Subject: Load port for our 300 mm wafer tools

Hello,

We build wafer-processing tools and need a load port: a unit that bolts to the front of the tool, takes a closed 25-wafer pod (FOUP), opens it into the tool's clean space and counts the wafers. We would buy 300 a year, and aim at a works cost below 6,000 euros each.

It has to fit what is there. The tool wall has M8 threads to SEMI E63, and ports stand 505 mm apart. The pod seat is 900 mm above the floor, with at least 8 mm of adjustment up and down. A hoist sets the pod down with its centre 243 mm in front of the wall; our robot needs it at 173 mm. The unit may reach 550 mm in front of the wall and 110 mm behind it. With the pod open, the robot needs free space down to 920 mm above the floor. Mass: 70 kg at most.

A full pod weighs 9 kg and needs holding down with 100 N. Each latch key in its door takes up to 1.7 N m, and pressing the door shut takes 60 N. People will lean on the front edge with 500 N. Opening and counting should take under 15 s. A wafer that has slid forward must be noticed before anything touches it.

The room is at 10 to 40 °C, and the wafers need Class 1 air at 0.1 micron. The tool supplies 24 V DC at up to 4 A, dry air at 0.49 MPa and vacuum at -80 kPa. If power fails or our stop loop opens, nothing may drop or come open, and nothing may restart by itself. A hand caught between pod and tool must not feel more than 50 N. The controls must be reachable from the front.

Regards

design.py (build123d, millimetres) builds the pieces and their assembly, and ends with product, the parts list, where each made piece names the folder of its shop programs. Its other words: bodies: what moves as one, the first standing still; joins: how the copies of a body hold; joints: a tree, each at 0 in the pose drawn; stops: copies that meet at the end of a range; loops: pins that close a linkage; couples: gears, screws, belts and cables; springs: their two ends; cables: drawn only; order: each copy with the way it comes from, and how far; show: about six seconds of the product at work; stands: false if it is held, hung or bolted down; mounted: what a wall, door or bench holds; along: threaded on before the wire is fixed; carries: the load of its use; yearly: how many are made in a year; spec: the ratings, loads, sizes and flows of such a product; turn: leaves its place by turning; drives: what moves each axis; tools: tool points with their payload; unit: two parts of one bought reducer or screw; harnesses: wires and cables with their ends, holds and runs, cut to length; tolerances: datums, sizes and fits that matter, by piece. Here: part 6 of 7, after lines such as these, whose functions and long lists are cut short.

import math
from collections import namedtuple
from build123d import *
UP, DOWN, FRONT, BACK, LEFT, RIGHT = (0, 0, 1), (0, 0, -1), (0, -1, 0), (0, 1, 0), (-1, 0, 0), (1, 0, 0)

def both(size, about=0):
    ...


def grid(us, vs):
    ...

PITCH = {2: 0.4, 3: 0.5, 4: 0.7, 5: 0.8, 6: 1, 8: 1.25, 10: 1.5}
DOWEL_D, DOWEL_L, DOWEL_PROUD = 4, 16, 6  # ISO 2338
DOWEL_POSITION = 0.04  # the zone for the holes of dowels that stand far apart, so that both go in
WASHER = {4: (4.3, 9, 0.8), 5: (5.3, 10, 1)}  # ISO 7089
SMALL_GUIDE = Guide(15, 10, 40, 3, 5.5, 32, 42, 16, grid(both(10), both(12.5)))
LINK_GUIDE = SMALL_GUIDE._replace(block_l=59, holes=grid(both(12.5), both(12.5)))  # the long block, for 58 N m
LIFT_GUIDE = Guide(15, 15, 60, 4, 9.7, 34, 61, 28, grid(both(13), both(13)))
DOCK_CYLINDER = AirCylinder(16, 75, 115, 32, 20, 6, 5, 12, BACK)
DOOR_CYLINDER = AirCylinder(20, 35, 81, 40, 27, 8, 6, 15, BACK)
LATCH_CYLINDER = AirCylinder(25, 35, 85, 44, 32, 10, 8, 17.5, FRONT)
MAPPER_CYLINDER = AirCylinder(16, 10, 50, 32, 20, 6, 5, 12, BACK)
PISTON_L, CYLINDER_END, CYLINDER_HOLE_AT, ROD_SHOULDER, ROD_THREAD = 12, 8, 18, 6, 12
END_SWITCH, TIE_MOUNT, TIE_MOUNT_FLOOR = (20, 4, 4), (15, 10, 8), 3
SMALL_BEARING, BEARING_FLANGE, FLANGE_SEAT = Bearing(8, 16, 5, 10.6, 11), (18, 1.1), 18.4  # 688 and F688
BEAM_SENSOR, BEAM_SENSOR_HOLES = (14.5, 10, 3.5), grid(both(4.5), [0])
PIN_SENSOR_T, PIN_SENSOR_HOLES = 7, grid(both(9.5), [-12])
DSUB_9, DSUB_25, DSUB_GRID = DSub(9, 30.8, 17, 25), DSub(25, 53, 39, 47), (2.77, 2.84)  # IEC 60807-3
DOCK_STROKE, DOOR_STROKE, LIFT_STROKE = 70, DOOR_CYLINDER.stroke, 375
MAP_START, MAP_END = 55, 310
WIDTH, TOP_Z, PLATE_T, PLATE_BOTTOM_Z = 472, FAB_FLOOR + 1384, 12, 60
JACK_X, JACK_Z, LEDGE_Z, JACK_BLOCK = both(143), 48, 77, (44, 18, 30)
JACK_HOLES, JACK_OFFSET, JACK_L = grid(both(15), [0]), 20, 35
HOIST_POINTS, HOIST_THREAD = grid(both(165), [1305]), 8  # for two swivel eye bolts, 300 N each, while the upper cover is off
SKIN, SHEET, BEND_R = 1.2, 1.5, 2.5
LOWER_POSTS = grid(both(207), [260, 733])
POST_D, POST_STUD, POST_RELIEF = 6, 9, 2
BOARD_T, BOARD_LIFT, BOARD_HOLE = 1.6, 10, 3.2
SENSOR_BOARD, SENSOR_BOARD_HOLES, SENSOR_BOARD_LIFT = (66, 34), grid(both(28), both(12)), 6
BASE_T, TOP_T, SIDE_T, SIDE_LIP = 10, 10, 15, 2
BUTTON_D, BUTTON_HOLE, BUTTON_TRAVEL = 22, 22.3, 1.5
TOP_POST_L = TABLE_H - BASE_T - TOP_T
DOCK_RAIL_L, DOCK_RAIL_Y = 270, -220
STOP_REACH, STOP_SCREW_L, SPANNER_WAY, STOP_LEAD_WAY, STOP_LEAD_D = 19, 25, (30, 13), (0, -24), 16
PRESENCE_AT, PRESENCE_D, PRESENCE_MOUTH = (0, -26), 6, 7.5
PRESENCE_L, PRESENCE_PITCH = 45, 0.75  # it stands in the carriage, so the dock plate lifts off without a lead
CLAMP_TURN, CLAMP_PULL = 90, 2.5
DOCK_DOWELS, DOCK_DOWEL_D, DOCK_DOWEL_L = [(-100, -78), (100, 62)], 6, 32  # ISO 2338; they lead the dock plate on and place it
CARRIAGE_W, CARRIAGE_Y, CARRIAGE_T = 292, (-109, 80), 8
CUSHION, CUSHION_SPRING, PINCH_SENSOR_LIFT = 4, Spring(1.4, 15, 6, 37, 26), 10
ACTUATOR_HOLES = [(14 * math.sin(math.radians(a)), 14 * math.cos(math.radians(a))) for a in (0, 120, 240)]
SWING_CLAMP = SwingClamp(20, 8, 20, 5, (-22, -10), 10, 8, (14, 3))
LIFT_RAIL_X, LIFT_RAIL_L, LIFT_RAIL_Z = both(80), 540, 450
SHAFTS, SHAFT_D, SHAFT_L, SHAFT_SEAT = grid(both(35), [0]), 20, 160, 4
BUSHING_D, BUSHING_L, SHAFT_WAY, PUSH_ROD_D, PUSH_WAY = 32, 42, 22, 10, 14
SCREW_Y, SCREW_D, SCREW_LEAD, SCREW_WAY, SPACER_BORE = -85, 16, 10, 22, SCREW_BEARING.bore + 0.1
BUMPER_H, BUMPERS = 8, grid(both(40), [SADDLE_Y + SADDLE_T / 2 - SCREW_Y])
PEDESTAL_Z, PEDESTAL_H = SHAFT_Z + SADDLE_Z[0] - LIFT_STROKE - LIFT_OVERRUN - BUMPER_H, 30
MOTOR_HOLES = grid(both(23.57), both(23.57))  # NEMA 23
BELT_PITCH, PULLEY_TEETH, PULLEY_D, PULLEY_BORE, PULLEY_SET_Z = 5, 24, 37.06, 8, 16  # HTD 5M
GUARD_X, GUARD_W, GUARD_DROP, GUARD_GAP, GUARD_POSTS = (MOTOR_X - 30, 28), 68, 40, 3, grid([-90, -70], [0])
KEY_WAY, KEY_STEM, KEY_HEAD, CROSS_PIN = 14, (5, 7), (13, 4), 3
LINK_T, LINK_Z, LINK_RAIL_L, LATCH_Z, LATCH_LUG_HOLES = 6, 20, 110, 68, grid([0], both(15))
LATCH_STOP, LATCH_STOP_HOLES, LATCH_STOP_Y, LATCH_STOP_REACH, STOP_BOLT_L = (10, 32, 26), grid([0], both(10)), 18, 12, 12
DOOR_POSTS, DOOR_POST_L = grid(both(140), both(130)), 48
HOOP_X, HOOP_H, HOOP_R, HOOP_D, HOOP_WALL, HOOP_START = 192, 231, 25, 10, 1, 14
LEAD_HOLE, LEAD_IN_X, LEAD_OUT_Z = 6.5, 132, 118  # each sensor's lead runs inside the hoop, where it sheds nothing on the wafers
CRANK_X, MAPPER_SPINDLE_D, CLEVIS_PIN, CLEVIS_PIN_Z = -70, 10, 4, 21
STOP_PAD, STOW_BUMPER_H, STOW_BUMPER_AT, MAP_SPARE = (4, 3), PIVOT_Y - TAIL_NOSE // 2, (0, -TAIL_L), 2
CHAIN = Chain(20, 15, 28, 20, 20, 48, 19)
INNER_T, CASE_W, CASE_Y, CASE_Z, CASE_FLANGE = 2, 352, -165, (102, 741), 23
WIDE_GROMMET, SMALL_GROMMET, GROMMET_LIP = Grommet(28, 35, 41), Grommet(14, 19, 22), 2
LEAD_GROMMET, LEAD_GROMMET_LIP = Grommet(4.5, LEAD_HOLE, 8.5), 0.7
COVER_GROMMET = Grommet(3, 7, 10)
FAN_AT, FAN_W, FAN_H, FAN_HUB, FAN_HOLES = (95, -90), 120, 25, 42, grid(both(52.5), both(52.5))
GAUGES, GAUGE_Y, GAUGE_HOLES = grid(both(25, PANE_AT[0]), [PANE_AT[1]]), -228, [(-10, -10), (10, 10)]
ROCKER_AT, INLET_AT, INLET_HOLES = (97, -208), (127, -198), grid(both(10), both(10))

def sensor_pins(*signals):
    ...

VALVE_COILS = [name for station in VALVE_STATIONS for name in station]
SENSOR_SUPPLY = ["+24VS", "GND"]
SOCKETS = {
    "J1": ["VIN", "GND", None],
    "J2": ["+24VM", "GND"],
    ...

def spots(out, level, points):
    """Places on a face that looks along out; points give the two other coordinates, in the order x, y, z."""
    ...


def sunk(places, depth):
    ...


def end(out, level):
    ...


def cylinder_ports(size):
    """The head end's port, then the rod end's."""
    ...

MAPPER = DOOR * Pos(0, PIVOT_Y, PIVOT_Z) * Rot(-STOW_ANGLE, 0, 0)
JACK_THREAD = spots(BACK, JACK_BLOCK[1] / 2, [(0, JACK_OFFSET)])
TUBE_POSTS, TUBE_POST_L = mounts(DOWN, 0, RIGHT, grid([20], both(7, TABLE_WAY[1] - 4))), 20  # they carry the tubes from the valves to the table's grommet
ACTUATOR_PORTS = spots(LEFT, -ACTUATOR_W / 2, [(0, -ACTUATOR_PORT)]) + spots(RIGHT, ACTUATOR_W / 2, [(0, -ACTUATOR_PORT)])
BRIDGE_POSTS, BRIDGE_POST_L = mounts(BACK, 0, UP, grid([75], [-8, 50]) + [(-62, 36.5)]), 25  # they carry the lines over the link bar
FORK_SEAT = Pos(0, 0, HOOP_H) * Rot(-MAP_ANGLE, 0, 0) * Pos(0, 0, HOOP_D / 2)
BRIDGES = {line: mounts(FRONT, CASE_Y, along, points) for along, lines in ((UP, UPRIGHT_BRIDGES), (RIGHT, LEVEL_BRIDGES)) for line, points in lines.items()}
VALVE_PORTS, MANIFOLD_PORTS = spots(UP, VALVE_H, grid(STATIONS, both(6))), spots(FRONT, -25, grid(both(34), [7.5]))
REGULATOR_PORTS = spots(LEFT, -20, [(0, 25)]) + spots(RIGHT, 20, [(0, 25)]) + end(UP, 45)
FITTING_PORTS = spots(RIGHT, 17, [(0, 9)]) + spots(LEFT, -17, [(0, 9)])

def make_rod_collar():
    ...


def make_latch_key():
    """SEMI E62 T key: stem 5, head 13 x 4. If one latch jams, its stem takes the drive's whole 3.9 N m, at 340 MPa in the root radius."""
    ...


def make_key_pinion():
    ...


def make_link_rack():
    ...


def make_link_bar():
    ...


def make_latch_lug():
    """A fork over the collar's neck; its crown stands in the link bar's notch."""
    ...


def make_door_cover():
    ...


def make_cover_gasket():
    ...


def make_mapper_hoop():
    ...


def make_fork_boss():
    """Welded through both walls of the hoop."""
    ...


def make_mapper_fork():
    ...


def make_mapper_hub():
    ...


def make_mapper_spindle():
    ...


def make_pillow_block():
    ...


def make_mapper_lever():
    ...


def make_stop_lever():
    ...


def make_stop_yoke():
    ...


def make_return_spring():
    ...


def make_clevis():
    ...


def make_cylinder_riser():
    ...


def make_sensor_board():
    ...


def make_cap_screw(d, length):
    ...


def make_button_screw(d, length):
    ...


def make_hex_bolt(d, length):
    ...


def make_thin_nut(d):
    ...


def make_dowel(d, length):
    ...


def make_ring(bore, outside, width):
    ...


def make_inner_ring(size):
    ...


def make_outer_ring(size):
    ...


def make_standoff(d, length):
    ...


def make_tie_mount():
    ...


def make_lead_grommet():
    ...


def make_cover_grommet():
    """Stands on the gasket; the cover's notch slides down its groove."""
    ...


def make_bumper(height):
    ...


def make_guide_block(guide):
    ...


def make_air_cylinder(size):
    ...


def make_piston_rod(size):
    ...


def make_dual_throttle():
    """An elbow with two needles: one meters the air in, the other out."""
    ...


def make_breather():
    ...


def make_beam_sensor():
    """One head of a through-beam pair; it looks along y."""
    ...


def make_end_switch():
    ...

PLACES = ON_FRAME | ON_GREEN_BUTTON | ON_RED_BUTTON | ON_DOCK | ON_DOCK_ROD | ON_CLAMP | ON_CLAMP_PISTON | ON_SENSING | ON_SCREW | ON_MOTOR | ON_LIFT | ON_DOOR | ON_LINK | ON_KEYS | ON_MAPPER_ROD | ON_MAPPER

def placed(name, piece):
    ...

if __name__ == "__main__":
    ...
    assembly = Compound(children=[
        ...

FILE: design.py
        *placed("Latch stop screw", make_cap_screw(3, 30)),  # Latch stop screw
        *placed("Latch stop bolt", make_hex_bolt(5, STOP_BOLT_L)),  # Latch stop bolt
        *placed("Latch stop nut", make_thin_nut(5)),  # Latch stop nut
        *placed("Pillow block", make_pillow_block()),  # Pillow block
        *placed("Pillow screw", make_cap_screw(4, 30)),  # Pillow screw
        *placed("Mapper bearing outer", make_outer_ring(SMALL_BEARING)),  # Mapper bearing outer
        *placed("Cylinder riser", make_cylinder_riser()),  # Cylinder riser
        *placed("Mapper cylinder", make_air_cylinder(MAPPER_CYLINDER)),  # Mapper cylinder
        *placed("Mapper switch", make_end_switch()),  # Mapper switch
        *placed("Mapper cylinder screw", make_cap_screw(4, 45)),  # Mapper cylinder screw
        *placed("Mapper throttle", make_dual_throttle()),  # Mapper throttle
        *placed("Mapper breather", make_breather()),  # Mapper breather
        *placed("Stop yoke", make_stop_yoke()),  # Stop yoke
        *placed("Yoke screw", make_cap_screw(4, 40)),  # Yoke screw
        *placed("Mapper stop bolt", make_hex_bolt(5, STOP_BOLT_L)),  # Mapper stop bolt
        *placed("Mapper stop pad", make_dowel(*STOP_PAD)),  # Mapper stop pad
        *placed("Mapper bumper", make_bumper(STOW_BUMPER_H)),  # Mapper bumper
        *placed("Mapper stop nut", make_thin_nut(5)),  # Mapper stop nut
        *placed("Return spring", make_return_spring()),  # Return spring
        *placed("Bridge standoff", make_standoff(3, BRIDGE_POST_L)),  # Bridge standoff
        *placed("Door mount", make_tie_mount()),  # Door mount
        *placed("Door mount screw", make_button_screw(3, 8)),  # Door mount screw
        *placed("Door earth washer", make_ring(*WASHER[4])),  # Door earth washer
        *placed("Door earth screw", make_cap_screw(4, 8)),  # Door earth screw
        *placed("Door board standoff", make_standoff(3, SENSOR_BOARD_LIFT)),  # Door board standoff
        *placed("Door board", make_sensor_board()),  # Door board
        *placed("Door board screw", make_button_screw(3, 6)),  # Door board screw
        *placed("Door standoff", make_standoff(4, DOOR_POST_L)),  # Door standoff
        *placed("Cover gasket", make_cover_gasket()),  # Cover gasket
        *placed("Cover grommet", make_cover_grommet()),  # Cover grommet
        *placed("Door cover", make_door_cover()),  # Door cover
        *placed("Door cover screw", make_button_screw(4, 8)),  # Door cover screw
        *placed("Link bar", make_link_bar()),  # Link bar
        *placed("Link block", make_guide_block(LINK_GUIDE)),  # Link block
        *placed("Link screw", make_cap_screw(3, 10)),  # Link screw
        *placed("Link pin", make_dowel(DOWEL_D, DOWEL_L)),  # Link pin
        *placed("Link rack", make_link_rack()),  # Link rack
        *placed("Rack screw", make_cap_screw(3, 16)),  # Rack screw
        *placed("Latch lug", make_latch_lug()),  # Latch lug
        *placed("Latch lug screw", make_cap_screw(3, 12)),  # Latch lug screw
        *placed("Latch cylinder rod", make_piston_rod(LATCH_CYLINDER)),  # Latch cylinder rod
        *placed("Collar nut", make_thin_nut(8)),  # Collar nut
        *placed("Latch collar", make_rod_collar()),  # Latch collar
        *placed("Latch key", make_latch_key()),  # Latch key
        *placed("Front key bearing inner", make_inner_ring(SMALL_BEARING)),  # Front key bearing inner
        *placed("Rear key bearing inner", make_inner_ring(SMALL_BEARING)),  # Rear key bearing inner
        *placed("Key pinion", make_key_pinion()),  # Key pinion
        *placed("Key pin", make_dowel(CROSS_PIN, 16)),  # Key pin
        *placed("Mapper cylinder rod", make_piston_rod(MAPPER_CYLINDER)),  # Mapper cylinder rod
        *placed("Clevis nut", make_thin_nut(5)),  # Clevis nut
        *placed("Clevis", make_clevis()),  # Clevis
        *placed("Clevis pin", make_dowel(CLEVIS_PIN, 16)),  # Clevis pin
        *placed("Mapper spindle", make_mapper_spindle()),  # Mapper spindle
        *placed("Mapper bearing inner", make_inner_ring(SMALL_BEARING)),  # Mapper bearing inner
        *placed("Mapper lever", make_mapper_lever()),  # Mapper lever
        *placed("Mapper lever pin", make_dowel(CROSS_PIN, 16)),  # Mapper lever pin
        *placed("Stop lever", make_stop_lever()),  # Stop lever
        *placed("Stop lever pin", make_dowel(CROSS_PIN, 16)),  # Stop lever pin
        *placed("Mapper hub", make_mapper_hub()),  # Mapper hub
        *placed("Hub pin", make_dowel(CROSS_PIN, 16)),  # Hub pin
        *placed("Mapper hoop", make_mapper_hoop()),  # Mapper hoop
        *placed("Fork boss", make_fork_boss()),  # Fork boss
        *placed("Lead grommet", make_lead_grommet()),  # Lead grommet
        *placed("Mapper fork", make_mapper_fork()),  # Mapper fork
        *placed("Fork screw", make_button_screw(3, 8)),  # Fork screw
        *placed("Mapping sensor", make_beam_sensor()),  # Mapping sensor
        *placed("Mapping sensor screw", make_cap_screw(2, 6)),  # Mapping sensor screw
    ])


# ================================================================ The product
ALUMINIUM, SATIN = ("aluminium 6061-T6", "aluminium"), ("aluminium 6061-T6", "stainless steel")
LIGHT_SHEET = ("aluminium 5052-H32", "aluminium")
STAINLESS, FREE_STAINLESS = ("stainless steel 304", "stainless steel"), ("stainless steel 303", "stainless steel")
HARD_STAINLESS = ("stainless steel 17-4PH", "stainless steel")  # cut from bar in condition H1150, yield 725 MPa
WHITE_STEEL, BOARD, PEEK = ("steel DC01", "#dfe2e6 paint"), ("FR4", "green plastic"), ("PEEK", "#b3ab9c plastic")


def threads(places, d, depth, male=False, pitch=None):
    return [{"male": male, "d": d, "pitch": pitch or PITCH[d], "from": list(a.position), "to": list(b.position)} for a, b in zip(places, sunk(places, depth))]


def made(folder, stuff, **more):
    return {"folder": folder, "material": stuff[0], "finish": stuff[1], **more}


def bought(name, grams, finish="black plastic", threads=(), **more):
    return {"bought": name, "grams": grams, "finish": finish, "threads": list(threads), **more}


def stainless(name):
    return {"bought": name, "finish": "stainless steel"}


def hard_pin(d, grams):
    return bought(f"hardened dowel pin ISO 8734 C1, {d} m6 x {DOWEL_L}", grams, "stainless steel", material="stainless steel 420")


def standoff(d, length, grams):
    return bought(f"hex spacer M{d} x {length}, male-female", grams, "nickel", threads(end(UP, 0), d, 5, male=True) + threads(end(UP, length), d, min(length - 1, 10)))


def cylinder_name(size):
    fitted = "air cushions at both ends and an end switch" if size == DOCK_CYLINDER else "two end switches"
    return f"{'spring-return' if size == MAPPER_CYLINDER else 'double-acting'} air cylinder {size.bore} x {size.stroke} with {fitted}"


def cylinder_case(size, grams):
    return bought(cylinder_name(size), grams, "aluminium", threads(cylinder_ports(size), 5, 5))


def cylinder_rod(size, grams):
    return bought(cylinder_name(size), grams, "chrome", threads(spots(LEFT, ROD_SHOULDER, [(0, size.height / 2)]), size.thread, ROD_THREAD, male=True))


def end_switch(unit):
    return bought(unit, 0.6)


def grommet(size, grams):
    return bought(f"open grommet, bore {size.bore}, for a {size.hole} hole in {INNER_T} mm sheet", grams, "black rubber", material="rubber EPDM")


def bumper(height, grams):
    return bought(f"urethane bumper 12 x {height} with M4 stud", grams, "black rubber", threads(end(UP, 0), 4, 8, male=True))


def block_threads(guide):
    return threads(spots(UP, guide.height, guide.holes), guide.screw, guide.screw + 2)


def dsub(size, grams):
    return bought(f"D-sub {size.pins} panel socket", grams, "nickel", threads(spots(UP, 4, grid(both(size.pitch / 2), [0])), 3, 4))


AIR_MPA, UNLATCH_MPA = 0.49, 0.41
BUTTON = "flat push button 22 mm 24 V 1 A, spring return"
DOCK_GUIDE_NAME, LINK_GUIDE_NAME = f"miniature linear guide 15 x {DOCK_RAIL_L}", f"miniature linear guide 15 x {LINK_RAIL_L} with a long block"
LIFT_GUIDE_NAME = f"linear guide 15 x {LIFT_RAIL_L}"
MOTOR_NAME = "closed-loop stepper motor NEMA 23, 24 V 3 A 1.2 N m, with spring-applied brake of 1 N m"
SCREW_NAME = f"ball screw {SCREW_D} x {SCREW_LEAD} with flanged nut and machined ends"
CHAIN_NAME = f"energy chain {CHAIN.inner_h} x {CHAIN.inner_w}, radius {CHAIN.radius}, {CHAIN.links} links that snap open, with end brackets"
ACTUATOR_NAME = f"swing clamp air cylinder, bore {SWING_CLAMP.bore}, whose piston turns the rod {CLAMP_TURN} degrees level by a steep lead screw and then pulls it {CLAMP_PULL}, with two end switches"
ELBOW, THROTTLE, TEE = (bought(f"push-in {kind} M5 for 4 mm tube", 5, "light grey plastic", threads(end(UP, 0), 5, 3.5, male=True)) for kind in ("elbow", "throttle elbow", "branch tee"))
DUAL_THROTTLE = bought("push-in dual throttle elbow, meter-in and meter-out, M5 for 4 mm tube", 12, "light grey plastic", threads(end(UP, 0), 5, 3.5, male=True))
BUMPER, BUFFER_BOLT_NAME = bumper(BUMPER_H, 3), f"stop bolt M5 x {STOP_BOLT_L} with urethane tip, 90 Shore A"
KEY_BEARING = bought("flanged ball bearing F688ZZ 8 x 16 x 5", 2, "steel")
MOUNT = bought("screw-down cable tie mount 15 x 10 for M3", 1, "white plastic", material="PA6")
DOWEL = stainless(f"ISO2338 {DOWEL_D}x{DOWEL_L}")
PULLEY = bought(f"timing pulley HTD 5M, {PULLEY_TEETH} teeth, bore {PULLEY_BORE}", 45, "aluminium", threads(spots(FRONT, -11, [(0, PULLEY_SET_Z)]), 4, 7))
GAUGE_THREADS = threads(spots(DOWN, 0, GAUGE_HOLES), 3, 6) + threads(end(DOWN, 0), 5, 5)
PLATE_THREADS = threads(spots(FRONT, -PLATE_T, LOWER_POSTS), POST_D, PLATE_T) + threads(spots(FRONT, -PLATE_T, HOIST_POINTS), HOIST_THREAD, PLATE_T)

PIECES = {
    "Port plate": made("port_plate", ALUMINIUM, threads=PLATE_THREADS),
    "Plate dowel": DOWEL,
    "Plate stiffener": made("plate_stiffener", ALUMINIUM),
    "Stiffener screw": stainless("ISO4762 M4x16"),
    "Plate mount": MOUNT,
    "Plate mount screw": stainless("ISO7380 M3x8"),
    "Earth washer": stainless("ISO7089 M4"),
    "Earth screw": stainless("ISO4762 M4x8"),
    "Frame half": made("frame_half", ALUMINIUM),
    "Frame screw": stainless("ISO10642 M4x12"),
    "Protrusion sensor": bought("flat through-beam sensor head 24 V 10 mA", 3),
    "Protrusion sensor screw": stainless("ISO4762 M2x8"),
    "Base strip": made("base_strip", ALUMINIUM),
    "Ledge": made("ledge", ALUMINIUM),
    "Jack block": made("jack_block", ALUMINIUM, threads=threads(JACK_THREAD, 8, JACK_BLOCK[1])),
    "Jack block screw": stainless("ISO4762 M5x35"),
    "Jack screw": stainless(f"ISO4017 M8x{JACK_L}"),
    "Jack nut": stainless("ISO4035 M8"),
    "Tie plate": made("tie_plate", STAINLESS),
    "Tie washer": stainless("ISO7089 M5"),
    "Tie screw": stainless("ISO4762 M5x16"),
    "Lower post": made("lower_post", FREE_STAINLESS, threads=threads(end(UP, 0), POST_D, POST_STUD, male=True)),
    "Upper cover": made("upper_cover", WHITE_STEEL),
    "Cover cap": made("cover_cap", WHITE_STEEL),
    "Window liner": made("window_liner", WHITE_STEEL),
    "Upper cover screw": stainless("ISO7380 M4x10"),
    "Lamp panel": made("lamp_panel", ("acrylic", "black plastic")),
    "Green lens": made("lamp_lens", ("acrylic", "#2f9a6c plastic")),
    "Yellow lens": made("lamp_lens", ("acrylic", "#b0ac32 plastic")),
    "Red lens": made("lamp_lens", ("acrylic", "#a02838 plastic")),
    "Lamp board standoff": standoff(3, BOARD_LIFT, 2),
    "Lamp board": made("lamp_board", BOARD),
    "Lamp board screw": stainless("ISO7380 M3x6"),
    "Lower cover": made("lower_cover", WHITE_STEEL),
    "Gauge window": made("gauge_window", ("acrylic", "#170f10 plastic")),
    "Lower cover screw": {"bought": "ISO7380 M6x10", "finish": "blackened steel"},
    "Table base": made("table_base", ALUMINIUM),
    "Rib dowel": DOWEL,
    "Table mount": MOUNT,
    "Table mount screw": stainless("ISO7380 M3x8"),
    "Table earth washer": stainless("ISO7089 M4"),
    "Table earth screw": stainless("ISO4762 M4x8"),
    "Table grommet": grommet(WIDE_GROMMET, 4),
    "Tube standoff": standoff(3, TUBE_POST_L, 4),
    "Tube mount": MOUNT,
    "Tube mount screw": stainless("ISO7380 M3x8"),
    "Left side": made("left_side", SATIN),
    "Right side": made("right_side", SATIN),
    "Side screw": stainless("ISO4762 M4x16"),
    "Table rib": made("table_rib", ALUMINIUM),
    "Rib screw": stainless("ISO4762 M5x16"),
    "Gusset": made("gusset", ALUMINIUM),
    "Gusset screw": stainless("ISO4762 M5x16"),
    "Table bolt": stainless("ISO4762 M5x16"),
    "Table nose": made("table_nose", STAINLESS),
    "Nose screw": stainless("ISO7380 M3x8"),
    "Warning label": made("warning_label", ("PET", "white plastic")),
    "Table top": made("table_top", ALUMINIUM),
    "Top standoff": standoff(4, TOP_POST_L, 22),
    "Top screw": stainless("ISO4762 M4x12"),
    "Switch plate": made("switch_plate", ALUMINIUM),
    "Switch plate screw": stainless("ISO10642 M3x10"),
    "Button body": bought(BUTTON, 28, "stainless steel", threads(end(UP, 0), BUTTON_D, 18, male=True, pitch=1)),
    "Button nut": bought("panel nut M22x1", 4, "nickel", threads(end(UP, 3), BUTTON_D, 3, pitch=1)),
    "Dock rail": bought(DOCK_GUIDE_NAME, 285, "steel"),
    "Dock rail screw": stainless("ISO4762 M3x12"),
    "Dock cylinder": cylinder_case(DOCK_CYLINDER, 170),
    "Dock switch": end_switch(cylinder_name(DOCK_CYLINDER)),
    "Dock cylinder screw": stainless("ISO4762 M4x30"),
    "Dock throttle": DUAL_THROTTLE,
    "Stop block": made("stop_block", ALUMINIUM),
    "Stop block screw": stainless("ISO4762 M4x25"),
    "Stop screw": stainless(f"ISO4017 M6x{STOP_SCREW_L}"),
    "Stop switch": bought(f"stop bolt M6 x {STOP_SCREW_L} with built-in proximity switch 24 V 10 mA", 8, "stainless steel", threads(end(UP, 0), 6, STOP_SCREW_L, male=True)),
    "Stop nut": stainless("ISO4035 M6"),
    "Lift rail": bought(LIFT_GUIDE_NAME, 780, "steel"),
    "Lift rail screw": stainless("ISO4762 M4x16"),
    "Screw pedestal": made("screw_pedestal", ALUMINIUM),
    "Fixed bearing outer": {"bought": "BEARING 6000"},
    "Bearing cap": made("bearing_cap", ALUMINIUM),
    "Bearing cap screw": stainless("ISO4762 M4x12"),
    "Top support": made("top_support", ALUMINIUM),
    "Top bearing outer": {"bought": "BEARING 6000"},
    "Support bolt": stainless("ISO4762 M5x16"),
    "Lower bumper": BUMPER,
    "Upper bumper": BUMPER,
    "Screw baffle": made("screw_baffle", LIGHT_SHEET),
    "Baffle screw": stainless("ISO7380 M4x10"),
    "Motor plate": made("motor_plate", ALUMINIUM),
    "Motor plate washer": stainless("ISO7089 M4"),
    "Motor plate screw": stainless("ISO4762 M4x16"),
    "Lift motor": bought(MOTOR_NAME, 1250, "black paint", threads(spots(DOWN, 0, MOTOR_HOLES), 4, 9)),
    "Motor screw": stainless("ISO4762 M4x12"),
    "Belt": bought("timing belt HTD 400-5M-9", 15, "black rubber", material="rubber"),
    "Guard standoff": standoff(4, GUARD_DROP, 14),
    "Belt guard": made("belt_guard", LIGHT_SHEET),
    "Guard screw": stainless("ISO7380 M4x8"),
    "Lift sensor": bought("slot photo sensor 24 V 15 mA, upright", 4),
    "Lift sensor screw": stainless("ISO4762 M3x10"),
    "Loop anchor": made("loop_anchor", LIGHT_SHEET),
    "Anchor screw": stainless("ISO7380 M4x10"),
    "Energy chain": bought(CHAIN_NAME, 85, material="PA6-GF30"),
    "Fixed chain end": bought(CHAIN_NAME, 5, material="PA6-GF30"),
    "Fixed end screw": stainless("ISO10642 M3x6"),
    "Housing floor": made("housing_floor", LIGHT_SHEET),
    "Floor screw": stainless("ISO7380 M4x8"),
    "Fan nut": {"bought": "CLINCH M4"},
    "Fan": bought(f"fan {FAN_W} x {FAN_H} 24 V 4 W with tacho output", 190),
    "Fan screw": stainless("ISO4762 M4x30"),
    "Drive housing": made("drive_housing", LIGHT_SHEET),
    "Drive housing screw": stainless("ISO7380 M4x8"),
    "Housing nut": {"bought": "CLINCH M4"},
    "Housing mount nut": {"bought": "CLINCH M3"},
    "Housing mount": MOUNT,
    "Housing mount screw": stainless("ISO7380 M3x8"),
    "Housing earth washer": stainless("ISO7089 M4"),
    "Housing earth screw": stainless("ISO4762 M4x8"),
    "Wide grommet": grommet(WIDE_GROMMET, 4),
    "Small grommet": grommet(SMALL_GROMMET, 1),
    "Hatch nut": {"bought": "CLINCH M3"},
    "Service hatch": made("service_hatch", LIGHT_SHEET),
    "Hatch screw": stainless("ISO7380 M3x6"),
    "Controller standoff": {"bought": "STANDOFF M3x10"},
    "Controller board": made("controller_board", BOARD),
    "Controller screw": stainless("ISO7380 M3x6"),
    "Motor driver": bought("closed-loop stepper driver 24 V 3 A", 280, "black paint"),
    "Valve manifold": bought("manifold of solenoid valves 24 V 0.4 W: two 5/3, each with a block of two pilot check valves, two double and one single 5/2", 480, "light grey plastic"),
    "Silencer": bought("push-in exhaust filter and silencer, 6 mm stem", 3, "white plastic"),
    "Port plug": bought("push-in plug, 4 mm stem", 0.6, "white plastic"),
    "Manifold screw": stainless("ISO4762 M4x20"),
    "Vacuum valve": bought("3/2 vacuum solenoid valve 24 V 1 W", 60, "light grey plastic"),
    "Regulator": bought("filter regulator 0.05 to 0.7 MPa with bracket", 220, "light grey plastic", threads(REGULATOR_PORTS[2:], 5, 5)),
    "Regulator elbow": ELBOW,
    "Unit screw": stainless("ISO4762 M4x8"),
    "Gauge bracket": made("gauge_bracket", LIGHT_SHEET),
    "Pressure switch": bought("digital pressure switch 0 to 1 MPa 24 V", 45, "light grey plastic", GAUGE_THREADS),
    "Vacuum switch": bought("digital vacuum switch 0 to -101 kPa 24 V", 45, "light grey plastic", GAUGE_THREADS),
    "Gauge screw": stainless("ISO4762 M3x6"),
    "Gauge elbow": ELBOW,
    "Gauge tee": TEE,
    "Connector panel": made("connector_panel", LIGHT_SHEET),
    "Bracket screw": stainless("ISO4762 M4x8"),
    "Serial socket": dsub(DSUB_9, 8),
    "Parallel socket": dsub(DSUB_25, 15),
    "Jack post": standoff(3, 5, 1),
    "Power inlet": bought("round flanged 3-pin inlet 24 V 5 A", 22, "nickel", threads(spots(UP, 4, INLET_HOLES), 3, 4)),
    "Inlet screw": stainless("ISO7380 M3x6"),
    "Power switch": {"bought": "SWITCH rocker"},
    "Bulkhead union": bought("push-in bulkhead union 6 mm", 18, "nickel", threads(end(UP, 0), 14, 20, male=True, pitch=1)),
    "Bulkhead nut": bought("panel nut M14x1", 3, "nickel", threads(end(UP, 4), 14, 4, pitch=1)),
    "Green button cap": bought(BUTTON, 2, "#6f837c plastic"),
    "Red button cap": bought(BUTTON, 2, "#b5474d plastic"),
    "Dock plate": made("dock_plate", ALUMINIUM),
    "Kinematic pin": made("kinematic_pin", ("stainless steel 17-4PH", "chrome")),
    "Kinematic pin screw": stainless("ISO4762 M4x12"),
    "Presence sensor": bought("diffuse photo sensor M6 24 V 15 mA", 8, "stainless steel", threads(end(UP, PRESENCE_L), PRESENCE_D, PRESENCE_L, male=True, pitch=PRESENCE_PITCH)),
    "Sensor nut": bought("sensor lock nut M6x0.75", 1, "nickel", threads(end(UP, 2), 6, 2, pitch=PRESENCE_PITCH)),
    "Clamp bush": bought("polymer plain bush 8 x 10 x 15", 1, "white plastic", material="acetal (POM)"),
    "Dock spacer": made("dock_spacer", ALUMINIUM),
    "Dock dowel": stainless(f"ISO2338 {DOCK_DOWEL_D}x{DOCK_DOWEL_L}"),
    "Dock plate screw": stainless("ISO4762 M5x35"),
    "Dock carriage": made("dock_carriage", ALUMINIUM, threads=threads(spots(UP, 0, [PRESENCE_AT]), PRESENCE_D, CARRIAGE_T, pitch=PRESENCE_PITCH)),
    "Dock mount": MOUNT,
    "Dock mount screw": stainless("ISO7380 M3x8"),
    "Dock earth washer": stainless("ISO7089 M4"),
    "Dock earth screw": stainless("ISO4762 M4x8"),
    "Dock board standoff": standoff(3, SENSOR_BOARD_LIFT, 1),
    "Dock board": made("dock_board", BOARD),
    "Dock board screw": stainless("ISO7380 M3x6"),
    "Dock block": bought(DOCK_GUIDE_NAME, 60, "steel", block_threads(SMALL_GUIDE)),
    "Dock block screw": stainless("ISO4762 M3x12"),
    "Dock lug": made("dock_lug", ALUMINIUM),
    "Dock lug screw": stainless("ISO4762 M4x12"),
    "Pinch standoff": standoff(3, PINCH_SENSOR_LIFT, 2),
    "Pinch sensor": bought("slot photo sensor 24 V 15 mA, flat", 4),
    "Pinch sensor screw": stainless("ISO4762 M3x12"),
    "Pin sensor": bought("slot photo sensor 24 V 15 mA, flat", 4),
    "Pin sensor screw": stainless("ISO4762 M3x12"),
    "Sensing spring": made("sensing_spring", STAINLESS),

    "Clamp actuator": bought(ACTUATOR_NAME, 120, "aluminium", threads(spots(UP, 0, ACTUATOR_HOLES), 3, 7) + threads(ACTUATOR_PORTS, 5, 5)),
    "Clamp switch": end_switch(ACTUATOR_NAME),
    "Clamp actuator screw": stainless("ISO4762 M3x10"),
    "Clamp throttle": THROTTLE,
    "Dock cylinder rod": cylinder_rod(DOCK_CYLINDER, 35),
    "Rod nut": stainless("ISO4035 M5"),
    "Cushion washer": bought("large plain washer ISO 7093 for M5", 1.5, "stainless steel"),
    "Cushion spring": made("cushion_spring", STAINLESS),
    "Dock plunger": made("dock_plunger", FREE_STAINLESS, threads=threads(end(DOWN, 0), DOCK_CYLINDER.thread, 10)),
    "Clamp actuator shaft": bought(ACTUATOR_NAME, 25, "steel", threads(end(UP, SWING_CLAMP.reach), 3, 9)),
    "Clamp spindle": made("clamp_spindle", FREE_STAINLESS),
    "Clamp finger": made("clamp_finger", STAINLESS),
    "Finger screw": stainless("ISO4762 M3x35"),
    "Clamp piston": bought(ACTUATOR_NAME, 10, "steel"),
    "Sensing pin": made("sensing_pin", PEEK),
    "Ball screw": bought(SCREW_NAME, 880, "steel", threads(end(DOWN, -PEDESTAL_H - 6), 10, 9, male=True, pitch=1)),
    "Fixed bearing inner": {"bought": "BEARING 6000"},
    "Top bearing inner": {"bought": "BEARING 6000"},
    "Bearing spacer": made("bearing_spacer", FREE_STAINLESS),
    "Bearing nut": bought("self-locking bearing lock nut M10x1", 6, "steel", threads(end(UP, 5), 10, 5, pitch=1)),
    "Screw pulley": PULLEY,
    "Screw pulley set screw": stainless("ISO4026 M4x8"),
    "Lift motor shaft": bought(MOTOR_NAME, 250, "steel"),
    "Motor pulley": PULLEY,
    "Motor pulley set screw": stainless("ISO4026 M4x8"),
    "Lift saddle": made("lift_saddle", ALUMINIUM),
    "Saddle dowel": DOWEL,
    "Lift block": bought(LIFT_GUIDE_NAME, 180, "steel", block_threads(LIFT_GUIDE)),
    "Lift block screw": stainless("ISO4762 M4x12"),
    "Slide housing": made("slide_housing", ALUMINIUM),
    "Slide housing screw": stainless("ISO4762 M5x16"),
    "Ball bushing": bought(f"linear ball bushing {SHAFT_D} x {BUSHING_D} x {BUSHING_L}", 90, "steel"),
    "Ball nut": bought(SCREW_NAME, 250, "steel"),
    "Ball nut screw": stainless("ISO4762 M5x20"),
    "Lift flag": made("lift_flag", STAINLESS),
    "Flag screw": stainless("ISO4762 M3x8"),
    "Loop plate": made("loop_plate", LIGHT_SHEET),
    "Loop plate screw": stainless("ISO4762 M4x10"),
    "Loop mount": MOUNT,
    "Loop mount screw": stainless("ISO7380 M3x6"),
    "Moving chain end": bought(CHAIN_NAME, 5, material="PA6-GF30"),
    "Moving end screw": stainless("ISO10642 M3x6"),
    "Slide mount": MOUNT,
    "Slide mount screw": stainless("ISO7380 M3x8"),
    "Door cylinder": cylinder_case(DOOR_CYLINDER, 210),
    "Door switch": end_switch(cylinder_name(DOOR_CYLINDER)),
    "Door cylinder screw": stainless("ISO4762 M4x35"),
    "Door throttle": DUAL_THROTTLE,
    "Door cylinder rod": cylinder_rod(DOOR_CYLINDER, 45),
    "Push rod nut": stainless("ISO4035 M6"),
    "Push rod": made("push_rod", FREE_STAINLESS),
    "Push rod screw": stainless("ISO4762 M6x20"),
    "Guide shaft": bought(f"hardened shaft {SHAFT_D} g6 x {SHAFT_L}, one end tapped M8", 388, "chrome", threads(end(DOWN, 0), 8, 16)),
    "Shaft screw": stainless("ISO4762 M8x20"),
    "Arm foot": made("arm_foot", ALUMINIUM),
    "Foot dowel": DOWEL,
    "Cable tongue": made("cable_tongue", LIGHT_SHEET),
    "Tongue screw": stainless("ISO4762 M3x8"),
    "Tongue mount": MOUNT,
    "Tongue mount screw": stainless("ISO7380 M3x6"),
    "Door arm": made("door_arm", ALUMINIUM),
    "Arm dowel": DOWEL,
    "Arm foot screw": stainless("ISO4762 M5x20"),
    "Arm door screw": stainless("ISO4762 M5x20"),
    "Arm cover": made("arm_cover", LIGHT_SHEET),
    "Arm cover screw": stainless("ISO7380 M3x8"),
    "Port door": made("port_door", ALUMINIUM),
    "Suction cup": made("suction_cup", ("silicone", "#dcdedd plastic")),
    "Cup plate": made("cup_plate", STAINLESS),
    "Registration pin": made("registration_pin", STAINLESS),
    "Registration nut": stainless("ISO4035 M10x1"),  # ordered as ISO 8675, the same thin nut with a fine pitch
    "Vacuum elbow": ELBOW,
    "Vacuum tee": TEE,
    "Key block": made("key_block", ALUMINIUM),
    "Key block dowel": DOWEL,
    "Key block screw": stainless("ISO4762 M4x25"),
    "Front key bearing outer": KEY_BEARING,
    "Rear key bearing outer": KEY_BEARING,
    "Link rail": bought(LINK_GUIDE_NAME, 115, "steel"),
    "Link rail screw": stainless("ISO4762 M3x12"),
    "Latch cylinder": cylinder_case(LATCH_CYLINDER, 280),
    "Latch switch": end_switch(cylinder_name(LATCH_CYLINDER)),
    "Latch cylinder screw": stainless("ISO4762 M4x40"),
    "Latch throttle": THROTTLE,
    "Latch regulator": bought(f"miniature in-line regulator with return check valve for 4 mm tube, locked at {UNLATCH_MPA} MPa", 35, "light grey plastic"),
    "Latch regulator screw": stainless("ISO4762 M3x10"),
    "Latch stop": made("latch_stop", ALUMINIUM),
    "Latch stop screw": stainless("ISO4762 M3x30"),
    "Latch stop bolt": stainless(f"ISO4017 M5x{STOP_BOLT_L}"),
    "Latch stop nut": stainless("ISO4035 M5"),
    "Pillow block": made("pillow_block", ALUMINIUM),
    "Pillow screw": stainless("ISO4762 M4x30"),
    "Mapper bearing outer": {"bought": "BEARING 688"},
    "Cylinder riser": made("cylinder_riser", ALUMINIUM),
    "Mapper cylinder": cylinder_case(MAPPER_CYLINDER, 75),
    "Mapper switch": end_switch(cylinder_name(MAPPER_CYLINDER)),
    "Mapper cylinder screw": stainless("ISO4762 M4x45"),
    "Mapper throttle": DUAL_THROTTLE,
    "Mapper breather": bought("sintered breather filter M5", 2, "nickel", threads(end(UP, 0), 5, 3.5, male=True)),
    "Stop yoke": made("stop_yoke", ALUMINIUM),
    "Yoke screw": stainless("ISO4762 M4x40"),
    "Mapper stop bolt": bought(BUFFER_BOLT_NAME, 3, "stainless steel", threads(end(UP, 0), 5, STOP_BOLT_L, male=True)),
    "Mapper stop pad": bought(BUFFER_BOLT_NAME, 0.05, "black rubber", material="rubber PU"),
    "Mapper bumper": bumper(STOW_BUMPER_H, 2),
    "Mapper stop nut": stainless("ISO4035 M5"),
    "Return spring": made("return_spring", STAINLESS),
    "Bridge standoff": standoff(3, BRIDGE_POST_L, 4),
    "Door mount": MOUNT,
    "Door mount screw": stainless("ISO7380 M3x8"),
    "Door earth washer": stainless("ISO7089 M4"),
    "Door earth screw": stainless("ISO4762 M4x8"),
    "Door board standoff": standoff(3, SENSOR_BOARD_LIFT, 1),
    "Door board": made("door_board", BOARD),
    "Door board screw": stainless("ISO7380 M3x6"),
    "Door standoff": standoff(4, DOOR_POST_L, 17),
    "Cover gasket": made("cover_gasket", ("foam", "light grey plastic")),
    "Cover grommet": bought(f"slide-in silicone grommet, bore {COVER_GROMMET.bore}, for a {COVER_GROMMET.hole} notch in {SHEET} mm sheet", 0.5, "white plastic", material="silicone"),
    "Door cover": made("door_cover", LIGHT_SHEET),
    "Door cover screw": stainless("ISO7380 M4x8"),
    "Link bar": made("link_bar", STAINLESS),
    "Link block": bought(LINK_GUIDE_NAME, 92, "steel", block_threads(LINK_GUIDE)),
    "Link screw": stainless("ISO4762 M3x10"),
    "Link pin": DOWEL,
    "Link rack": made("link_rack", PEEK),
    "Rack screw": stainless("ISO4762 M3x16"),
    "Latch lug": made("latch_lug", ALUMINIUM),
    "Latch lug screw": stainless("ISO4762 M3x12"),
    "Latch cylinder rod": cylinder_rod(LATCH_CYLINDER, 75),
    "Collar nut": stainless("ISO4035 M8"),
    "Latch collar": made("rod_collar", FREE_STAINLESS),
    "Latch key": made("latch_key", HARD_STAINLESS),
    "Front key bearing inner": KEY_BEARING,
    "Rear key bearing inner": KEY_BEARING,
    "Key pinion": made("key_pinion", FREE_STAINLESS),
    "Key pin": stainless("ISO2338 3x16"),
    "Mapper cylinder rod": cylinder_rod(MAPPER_CYLINDER, 20),
    "Clevis nut": stainless("ISO4035 M5"),
    "Clevis": made("clevis", STAINLESS),
    "Clevis pin": hard_pin(CLEVIS_PIN, 1.5),
    "Mapper spindle": made("mapper_spindle", STAINLESS),
    "Mapper bearing inner": {"bought": "BEARING 688"},
    "Mapper lever": made("mapper_lever", HARD_STAINLESS),
    "Mapper lever pin": stainless("ISO2338 3x16"),
    "Stop lever": made("stop_lever", STAINLESS),
    "Stop lever pin": stainless("ISO2338 3x16"),
    "Mapper hub": made("mapper_hub", ALUMINIUM),
    "Hub pin": stainless("ISO2338 3x16"),
    "Mapper hoop": made("mapper_hoop", STAINLESS),
    "Fork boss": made("fork_boss", STAINLESS),
    "Lead grommet": bought(f"open silicone grommet, bore {LEAD_GROMMET.bore}, for a {LEAD_HOLE} hole in a {HOOP_WALL} mm wall", 0.1, "white plastic", material="silicone"),
    "Mapper fork": made("mapper_fork", STAINLESS),
    "Fork screw": stainless("ISO7380 M3x8"),
    "Mapping sensor": bought("flat through-beam sensor head 24 V 10 mA, 0.5 slit", 3),
    "Mapping sensor screw": stainless("ISO4762 M2x6"),
}


def every(*names):
    """All copies of these pieces; a copy's or a group's own name passes through."""
    return [copy for name in names for copy in ([f"{name}-{k + 1}" for k in range(len(PLACES[name]))] if name in PLACES else [name])]


def frame_of(copy):
    name, _, number = copy.rpartition("-")
    return PLACES[name][int(number) - 1]


def where(copy, point=(0, 0, 0)):
    """Where a point of a copy lies in the product."""
    return [round(v, 3) for v in (frame_of(copy) * Pos(point)).position]


def sprung(copy, size, first, second):
    return {"copy": copy, "from": [first, where(copy)], "to": [second, where(copy, (0, 0, size.fitted))]}


def joined(first, second, how):
    """The copies of first, shared out in order among those of second."""
    copies, others = every(first), every(second)
    return [[copy, others[k * len(others) // len(copies)], how] for k, copy in enumerate(copies)]


def dowelled(seat, holes):
    """The face that seats, then the first two dowel holes, are the datums."""
    points = [list(hole.position) for hole in sunk(holes, DOWEL_PROUD / 2)]
    return {"datums": [list(seat), *points[:2]], "features": [{"at": at, "size": "H7", "position": DOWEL_POSITION} for at in points]}


def put(names, way=None, travel=60, **more):
    return {"put": every(*names.split(", ")), **({"from": list(way), "travel": travel} if way else {}), **more}


def group(name, *steps):
    return {"group": name, "steps": list(steps)}


def joint(name, kind, base, moves, copy, axis, span=None, overrun=0, **more):
    return {"name": name, "type": kind, "on": base, "moves": moves, "at": where(copy), "axis": list(axis), **({"range": [-overrun, span + overrun]} if span else {}), **more}


def stops(name, span, moving, first, last=None, overrun=0):
    return [{"joint": name, "at": at, "between": [moving, fixed]} for at, fixed in ((-overrun, first), (span + overrun, last or first))]


MOTOR_RUNNING_NM, MOTOR_HOLDING_NM, LIFT_EFFICIENCY = 0.5, 1.2, 0.85
MAPPER_SPRING_N = 25  # the cylinder's own spring and the Return spring, at the rod
POD_KG, POD_DOOR_KG = 9, 1.5
RETAINER_N = 60  # what a pod's wafer retainer takes as the door shuts; an estimate
KEY_NM, SNATCH_N, LEAN_N = 1.7, 175, 500  # a key's rated torque, a pull on the clamped pod, a person leaning on the table; estimates


def air_force(size, rod=0, mpa=AIR_MPA):
    return mpa * math.pi / 4 * (size.bore ** 2 - rod ** 2)


def air_drive(name, piece, size, speed, spring=0, pilot_checks=False, push_mpa=AIR_MPA):
    push, pull = air_force(size, mpa=push_mpa), air_force(size, size.rod)
    return {"joint": name, "by": [f"{piece}-1", f"{piece} rod-1"], "rated": round(min(pull, push - spring)), "peak": round(push - spring), "speed": speed, "brake": pilot_checks}


def air_work(drive, size, out, travel, load, push_mpa=AIR_MPA):
    return {"drive": drive, "by": "fluid", "out": out, "travel": travel, "newtons": load, "rated": round(min(air_force(size, size.rod), air_force(size, mpa=push_mpa)))}


def lift_force(torque):
    return round(torque * 2000 * math.pi / SCREW_LEAD * LIFT_EFFICIENCY)


HOOP_UP, HOOP_BACK, FORK_UP = Plane(MAPPER).z_dir, Plane(MAPPER).y_dir, Plane(MAPPER * FORK_SEAT).z_dir
KEY_PIN_WAY = (1, 0, 1)
CLAMP_UNIT, CLAMP_N = every("Clamp actuator", "Clamp actuator shaft"), round(air_force(SWING_CLAMP, SWING_CLAMP.rod))
PIN_NUMBERS = (1, 2, 3)
MAPPING = {"door": DOOR_STROKE, "lift": MAP_START}

# Set screws, the Finger screw and all screws on moving bodies go in with a medium, low-outgassing thread locker.
ORDER = [
    put("Port plate"), put("Plate dowel, Plate stiffener, Plate mount, Earth washer", FRONT), put("Stiffener screw", BACK), put("Plate mount screw, Earth screw", FRONT),
    put("Frame half", BACK), put("Frame screw", BACK), put("Protrusion sensor", BACK), put("Protrusion sensor screw", BACK),
    put("Tie plate", FRONT), put("Base strip", BACK), put("Tie washer", FRONT), put("Tie screw", FRONT), put("Ledge, Jack block", FRONT), put("Jack block screw", FRONT),
    put("Jack nut", FRONT), put("Jack screw", DOWN),
    # Lift
    put("Lift rail", FRONT), put("Lift rail screw", FRONT), put("Lift block", UP, 200),
    put("Lift sensor", FRONT), put("Lift sensor screw", FRONT),
    group("pedestal", put("Screw pedestal"), put("Fixed bearing outer-1, Fixed bearing inner-1", UP), put("Fixed bearing outer-2, Fixed bearing inner-2", UP),
          put("Bearing cap", UP), put("Bearing cap screw, Lower bumper", UP)),
    group("top support", put("Top support"), put("Upper bumper", DOWN)),
    group("door cylinder", put("Door cylinder, Door cylinder rod, Door switch"), put("Push rod nut", BACK), put("Push rod", BACK)),
    group("lift", put("Slide housing"), put("Ball bushing-1, Ball bushing-2", BACK, 90), put("Ball bushing-3, Ball bushing-4", BACK),
          put("Lift saddle", BACK), put("Saddle dowel, Slide housing screw", BACK), put("@door cylinder", FRONT, 140), put("Door cylinder screw", UP),
          put("Loop plate", RIGHT), put("Loop plate screw, Loop mount", RIGHT), put("Loop mount screw", RIGHT), put("Slide mount", FRONT), put("Slide mount screw", FRONT),
          put("Lift flag", LEFT), put("Flag screw", LEFT), put("Ball screw, Ball nut", DOWN, 200), put("Ball nut screw", DOWN),
          put("@pedestal", DOWN, 90), put("Bearing spacer", DOWN), put("Bearing nut", DOWN), put("Top bearing outer, Top bearing inner", UP),
          put("Screw baffle", path=[[0, 0, 8], [0, 60, 0]]), put("Baffle screw-1", UP), put("@top support", UP), put("Baffle screw-2", DOWN)),
    put("@lift", FRONT), put("Lift block screw", FRONT, 100), put("Support bolt", BACK), put("Door throttle", LEFT),
    group("motor", put("Motor plate"), put("Lift motor, Lift motor shaft", UP), put("Motor screw", DOWN)),
    put("@motor", FRONT, 100), put("Motor plate washer", DOWN), put("Motor plate screw", DOWN), put("Screw pulley, Motor pulley", DOWN, 30),
    put("Screw pulley set screw, Motor pulley set screw", FRONT), put("Belt", in_place="wound"),
    group("foot", put("Arm foot"), put("Foot dowel", BACK), put("Cable tongue", FRONT), put("Tongue screw", FRONT, 120), put("Tongue mount", LEFT), put("Tongue mount screw", LEFT),
          put("Guide shaft", FRONT, 120), put("Shaft screw", BACK)),
    put("@foot", BACK, 180), put("Push rod screw", BACK),
    put("Loop anchor", FRONT), put("Anchor screw", FRONT, 20),
    put("Energy chain, Fixed chain end, Moving chain end", UP, 110), put("Fixed end screw", BACK, 30), put("Moving end screw", FRONT, 30),
    # Door
    group("link", put("Link bar"), put("Link pin", BACK), put("Link rack", BACK), put("Latch lug", FRONT), put("Latch lug screw, Rack screw", BACK)),
    group("latch cylinder", put("Latch cylinder, Latch cylinder rod, Latch switch"), put("Collar nut", RIGHT), put("Latch collar", RIGHT), put("Latch throttle", UP)),
    group("mapper cylinder", put("Mapper cylinder, Mapper cylinder rod, Mapper switch"), put("Clevis nut", UP), put("Clevis", UP), put("Mapper throttle, Mapper breather", RIGHT)),
    *[group(f"latch stop {k}", put(f"Latch stop-{k}"), put(f"Latch stop nut-{k}", way), put(f"Latch stop bolt-{k}", way)) for k, way in ((1, RIGHT), (2, LEFT))],
    *[group(f"key block {k}", put(f"Key block-{k}"), put(f"Key block dowel-{2 * k - 1}, Key block dowel-{2 * k}", FRONT),
            put(f"Front key bearing outer-{k}, Front key bearing inner-{k}", FRONT), put(f"Rear key bearing outer-{k}, Rear key bearing inner-{k}", BACK)) for k in (1, 2)],
    group("hoop", put("Mapper hoop"), put("Fork boss", FORK_UP)),
    group("mapper spindle", put("Mapper spindle"), put("Mapper lever", LEFT, 150), put("Mapper lever pin", HOOP_UP), put("Stop lever", LEFT, 100), put("Stop lever pin", BACK),
          put("Mapper bearing outer-1, Mapper bearing inner-1", LEFT), put("Mapper bearing outer-2, Mapper bearing inner-2", RIGHT),
          put("Pillow block-1", LEFT), put("Pillow block-2", RIGHT), put("Mapper hub-1", LEFT), put("Mapper hub-2", RIGHT),
          put("@hoop", HOOP_UP), put("Hub pin, Lead grommet-3, Lead grommet-4", HOOP_BACK), put("Mapper fork, Lead grommet-1, Lead grommet-2", FORK_UP), put("Fork screw", FORK_UP),
          put("Mapping sensor", FORK_UP), put("Mapping sensor screw", FORK_UP)),
    *[group(f"cup {k}", put(f"Cup plate-{k}"), put(f"Suction cup-{k}", FRONT)) for k in (1, 2)],
    group("door", put("Port door"), put("Cover gasket", BACK), put("@cup 1", FRONT), put("@cup 2", FRONT), put("Registration pin", FRONT), put("Registration nut", BACK), put("Vacuum elbow, Vacuum tee", BACK),
          put("Link rail", BACK), put("Link rail screw", BACK), put("Link block", LEFT, 70),
          put("@key block 1", BACK), put("@key block 2", BACK), put("Key block screw", BACK), put("Latch key", FRONT),
          put("@latch cylinder", BACK), put("Latch regulator", BACK), put("Latch cylinder screw, Latch regulator screw", BACK), put("@link", BACK), put("Link screw", BACK),
          put("@latch stop 1", BACK), put("@latch stop 2", BACK), put("Latch stop screw", BACK), put("Key pinion", BACK), put("Key pin", KEY_PIN_WAY, 25),
          put("Mapper bumper", BACK), put("@mapper spindle", BACK), put("Pillow screw", BACK), put("Cylinder riser", BACK), put("@mapper cylinder", BACK),
          put("Mapper cylinder screw", BACK), put("Clevis pin", RIGHT, 25),
          put("Return spring", BACK), put("Stop yoke", BACK), put("Yoke screw, Mapper stop nut", BACK), put("Mapper stop bolt, Mapper stop pad", BACK),
          put("Door arm", BACK), put("Arm dowel, Arm door screw, Door standoff, Door earth washer", BACK), put("Door earth screw", BACK),
          put("Bridge standoff, Door board standoff", BACK), put("Door mount, Door board, Cover grommet", BACK), put("Door mount screw, Door board screw", BACK)),
    put("@door", BACK), put("Arm foot screw", BACK), put("Arm cover", BACK), put("Arm cover screw", BACK), put("Door cover", BACK, 80), put("Door cover screw", BACK),
    # Table and dock
    group("dock cylinder", put("Dock cylinder, Dock cylinder rod, Dock switch"), put("Dock throttle", LEFT),
          put("Rod nut", BACK), put("Cushion washer", BACK), put("Cushion spring", BACK), put("Dock plunger", BACK)),
    group("lug", put("Dock lug"), put("Pinch standoff", BACK), put("Pinch sensor", BACK), put("Pinch sensor screw", BACK)),
    group("carriage", put("Dock carriage"), put("@lug", DOWN), put("Pin sensor", DOWN), put("Dock lug screw", UP), put("Pin sensor screw", DOWN),
          put("Clamp actuator, Clamp actuator shaft, Clamp piston, Clamp switch", DOWN), put("Clamp actuator screw", UP), put("Clamp throttle-1", LEFT, 20), put("Clamp throttle-2", RIGHT, 20),
          put("Dock dowel", UP), put("Presence sensor", DOWN), put("Sensor nut", UP),
          put("Dock mount, Dock earth washer, Dock board standoff", DOWN), put("Dock board", DOWN), put("Dock mount screw, Dock earth screw, Dock board screw", DOWN)),
    group("buttons", put("Switch plate"), put("Button body, Green button cap, Red button cap", UP), put("Button nut", DOWN)),
    group("table top", put("Table top"), put("@buttons", UP), put("Switch plate screw", UP), put("Top standoff", DOWN)),
    group("dock plate", put("Dock plate"), put("Kinematic pin, Clamp bush", UP), put("Kinematic pin screw", DOWN)),
    group("table", put("Table base"), put("Rib dowel", UP), put("Table grommet", DOWN),
          put("Table rib", UP), put("Rib screw", DOWN), put("Table mount, Table earth washer", UP), put("Table mount screw, Table earth screw", UP), put("Gusset", DOWN), put("Gusset screw", UP),
          put("Dock rail", UP), put("Dock rail screw", UP), put("Dock block", FRONT, 220),
          put("Stop block", UP), put("Stop block screw", UP), put("Stop nut", UP), put("Stop screw", BACK, 35), put("Stop switch", FRONT, 35),
          put("@dock cylinder", UP), put("Dock cylinder screw", UP), put("@carriage", UP, 90), put("Dock block screw", UP),
          put("Left side, Right side", UP, 100), put("Side screw", DOWN), put("@table top", UP, 110), put("Top screw", DOWN),
          put("Dock spacer, Sensing spring", UP), put("Sensing pin", UP), put("@dock plate", UP), put("Dock plate screw", DOWN, 110),
          put("Clamp spindle", UP), put("Clamp finger", UP), put("Finger screw", UP),
          put("Table nose", FRONT), put("Nose screw-1, Nose screw-2", LEFT), put("Nose screw-3, Nose screw-4", RIGHT), put("Warning label", FRONT)),
    put("@table", FRONT, 200), put("Table bolt", BACK, 30),
    # Controls
    group("floor", put("Housing floor"), put("Fan nut", DOWN), put("Fan", UP), put("Fan screw", UP)),
    put("@floor", path=[[0, 0, 8], [0, -180, 0]]), put("Floor screw", FRONT),
    group("gauges", put("Gauge bracket"), put("Pressure switch, Vacuum switch", FRONT), put("Gauge screw", BACK), put("Gauge elbow, Gauge tee", BACK)),
    group("sockets", put("Connector panel"), put("Serial socket, Parallel socket, Power inlet", UP), put("Jack post, Inlet screw", DOWN),
          put("Power switch, Bulkhead union", DOWN), put("Bulkhead nut", UP)),
    group("controls", put("Drive housing"), put("Housing nut, Housing mount nut, Controller standoff", BACK), put("Hatch nut", RIGHT, 20),
          put("Controller board, Housing mount, Housing earth washer", FRONT), put("Controller screw, Housing mount screw, Housing earth screw", FRONT),
          put("Motor driver, Valve manifold, Vacuum valve, Regulator", FRONT), put("Manifold screw, Unit screw", FRONT),
          put("Wide grommet, Small grommet, Regulator elbow, Port plug", FRONT), put("Silencer", DOWN, 20),
          put("@gauges", FRONT), put("@sockets", FRONT), put("Bracket screw", FRONT, 90)),
    put("@controls", FRONT, 200), put("Drive housing screw", FRONT), put("Tube standoff", DOWN), put("Tube mount", DOWN), put("Tube mount screw", DOWN),
    # Covers
    put("Guard standoff", DOWN), put("Belt guard", DOWN), put("Guard screw", DOWN), put("Service hatch", LEFT, 15), put("Hatch screw", LEFT, 20),
    put("Lower post, Lamp board standoff", FRONT), put("Lamp board", FRONT), put("Lamp board screw", FRONT),
    group("upper cover", put("Upper cover"), put("Cover cap", UP), put("Window liner", BACK), put("Lamp panel", FRONT), put("Green lens, Yellow lens, Red lens", BACK)),
    put("@upper cover", path=[[0, -35, 0], [0, 0, 620]]), put("Upper cover screw", FRONT),
    group("lower cover", put("Lower cover"), put("Gauge window", BACK)),
    put("@lower cover", FRONT, 500), put("Lower cover screw", FRONT),
]


CORE_COLOURS = ["white", "brown", "green", "yellow", "grey", "pink", "blue", "red", "black", "violet"]  # DIN 47100
CORE_COLOURS += [f"{base}-{ring}" for ring in CORE_COLOURS[2:7] for base in CORE_COLOURS[:2]]
MOTOR_LEADS, ENCODER_NETS = {"A+": "black", "A-": "green", "B+": "red", "B-": "blue"}, ["EA+", "EA-", "EB+", "EB-", "E5V", "E0V"]
PARALLEL_PINS = [*range(14, 22), *range(1, 9), 23, 24, 25, 13]
BONDING_LEAD = ["PE", "earth.1", "bond.1", "AWG20 flex green-yellow"]


def toward(copy, way):
    return [round(v, 4) for v in (frame_of(copy) * Pos(way)).position - frame_of(copy).position]


def terminal(copy, by, at, out, across=None, **more):
    return {"on": copy, "by": by, "at": where(copy, at), "out": toward(copy, out), **({"row": toward(copy, across)} if across else {}), **more}


def lead(copy, at, out, **more):
    return terminal(copy, "lead", at, out, **more)


def earth_ring(washer, **more):
    return terminal(washer, "ring M4", (0, 0, WASHER[4][2]), RIGHT, UP, **more)


def switch_lead(copy, out):
    return lead(copy, (out[0] * END_SWITCH[0] / 2, 0, END_SWITCH[2] / 2), out)


def slot_lead(copy):
    return lead(copy, (0, -19, PIN_SENSOR_T / 2), FRONT)


def beam_lead(copy, out):
    return lead(copy, (out[0] * BEAM_SENSOR[0] / 2, 0, BEAM_SENSOR[2] / 2), out)


def beam_plug(out, mate):
    """One half of the pair in the table's open back; they are joined as the table is offered up to the plate."""
    return terminal("Table base-1", "JST SM 3", (-48, -34, BASE_T + 5), out, BACK, mates=mate, after="@table")


def port(copy, mouth=FITTING_PORTS[0], **more):
    return terminal(copy, "fitting", mouth.position, Plane(mouth).z_dir, **more)


def valve_port(solenoid):
    return port("Valve manifold-1", VALVE_PORTS[VALVE_COILS.index(solenoid)], after="Drive housing screw-1")


def controller(ref):
    return {"board": "Controller board-1", "ref": ref, "after": "Drive housing screw-1"}


def hub_plugs(board, signals):
    return {signal: {"board": board, "ref": f"J{k + 1}", "keyed": "numbered sleeves"} for k, signal in enumerate(signals)}


def tie(copy, at, along=RIGHT, **more):
    return {"tie": copy, "at": where(copy, at), "along": toward(copy, along), **more}


def tied(mount, bundle, **more):
    return tie(mount, (0, 0, TIE_MOUNT[2] + bundle / 2), **more)


def bridged(line, bundle, k=0):
    slots = BRIDGES[line][k]
    return tie("Drive housing-1", (slots * Pos(0, 0, bundle / 2)).position, Plane(slots).x_dir)


def cable(kind, first, second, nets, pins=None, far_pins=None, amps=0.1, colours=CORE_COLOURS, **more):
    counted = range(1, len(nets) + 1)
    return {"kind": kind, "from": first, "to": second, **more,
            "cores": [[net, str(a), str(b), colour, amps] for net, a, b, colour in zip(nets, pins or counted, far_pins or counted, colours)]}


def sensor_cable(plug, pin, signal, sensor, d=2.6):
    """pin: the signal's, between supply and return."""
    return cable("3x0.08 robot cable", plug, sensor, sensor_pins(signal), [pin - 1, pin, pin + 1], amps=0.03, colours=("brown", "black", "blue"), d=d)


def direct(ref, signal, sensor, d=2.6):
    return sensor_cable(ref, SOCKETS[ref].index(signal) + 1, signal, sensor, d)


def over_hub(signal, d=2.6):
    return sensor_cable(signal, 2, signal, signal.lower(), d)


def emitter_cable(plug):
    return cable("2x0.08 robot cable", plug, "emitter", SENSOR_SUPPLY, amps=0.01, colours=("brown", "blue"), d=2)


def unit_cable(plug, pin, nets, unit, amps):
    return cable(f"{len(nets)}x0.14 robot cable", plug, unit, nets, range(pin, pin + len(nets)), amps=amps, colours=("brown", "blue", "black"), d=2.6)


def coil_cable(ref, solenoids, unit, amps):
    pin = SOCKETS[ref].index(solenoids[0])
    return unit_cable(ref, pin, [SOCKETS[ref][pin - 1], *solenoids], unit, amps)


def trunk(ref, signals):
    nets = SENSOR_SUPPLY + signals
    return cable(f"{len(nets)}x0.14 robot cable", ref, "hub", nets, amps=0.15)
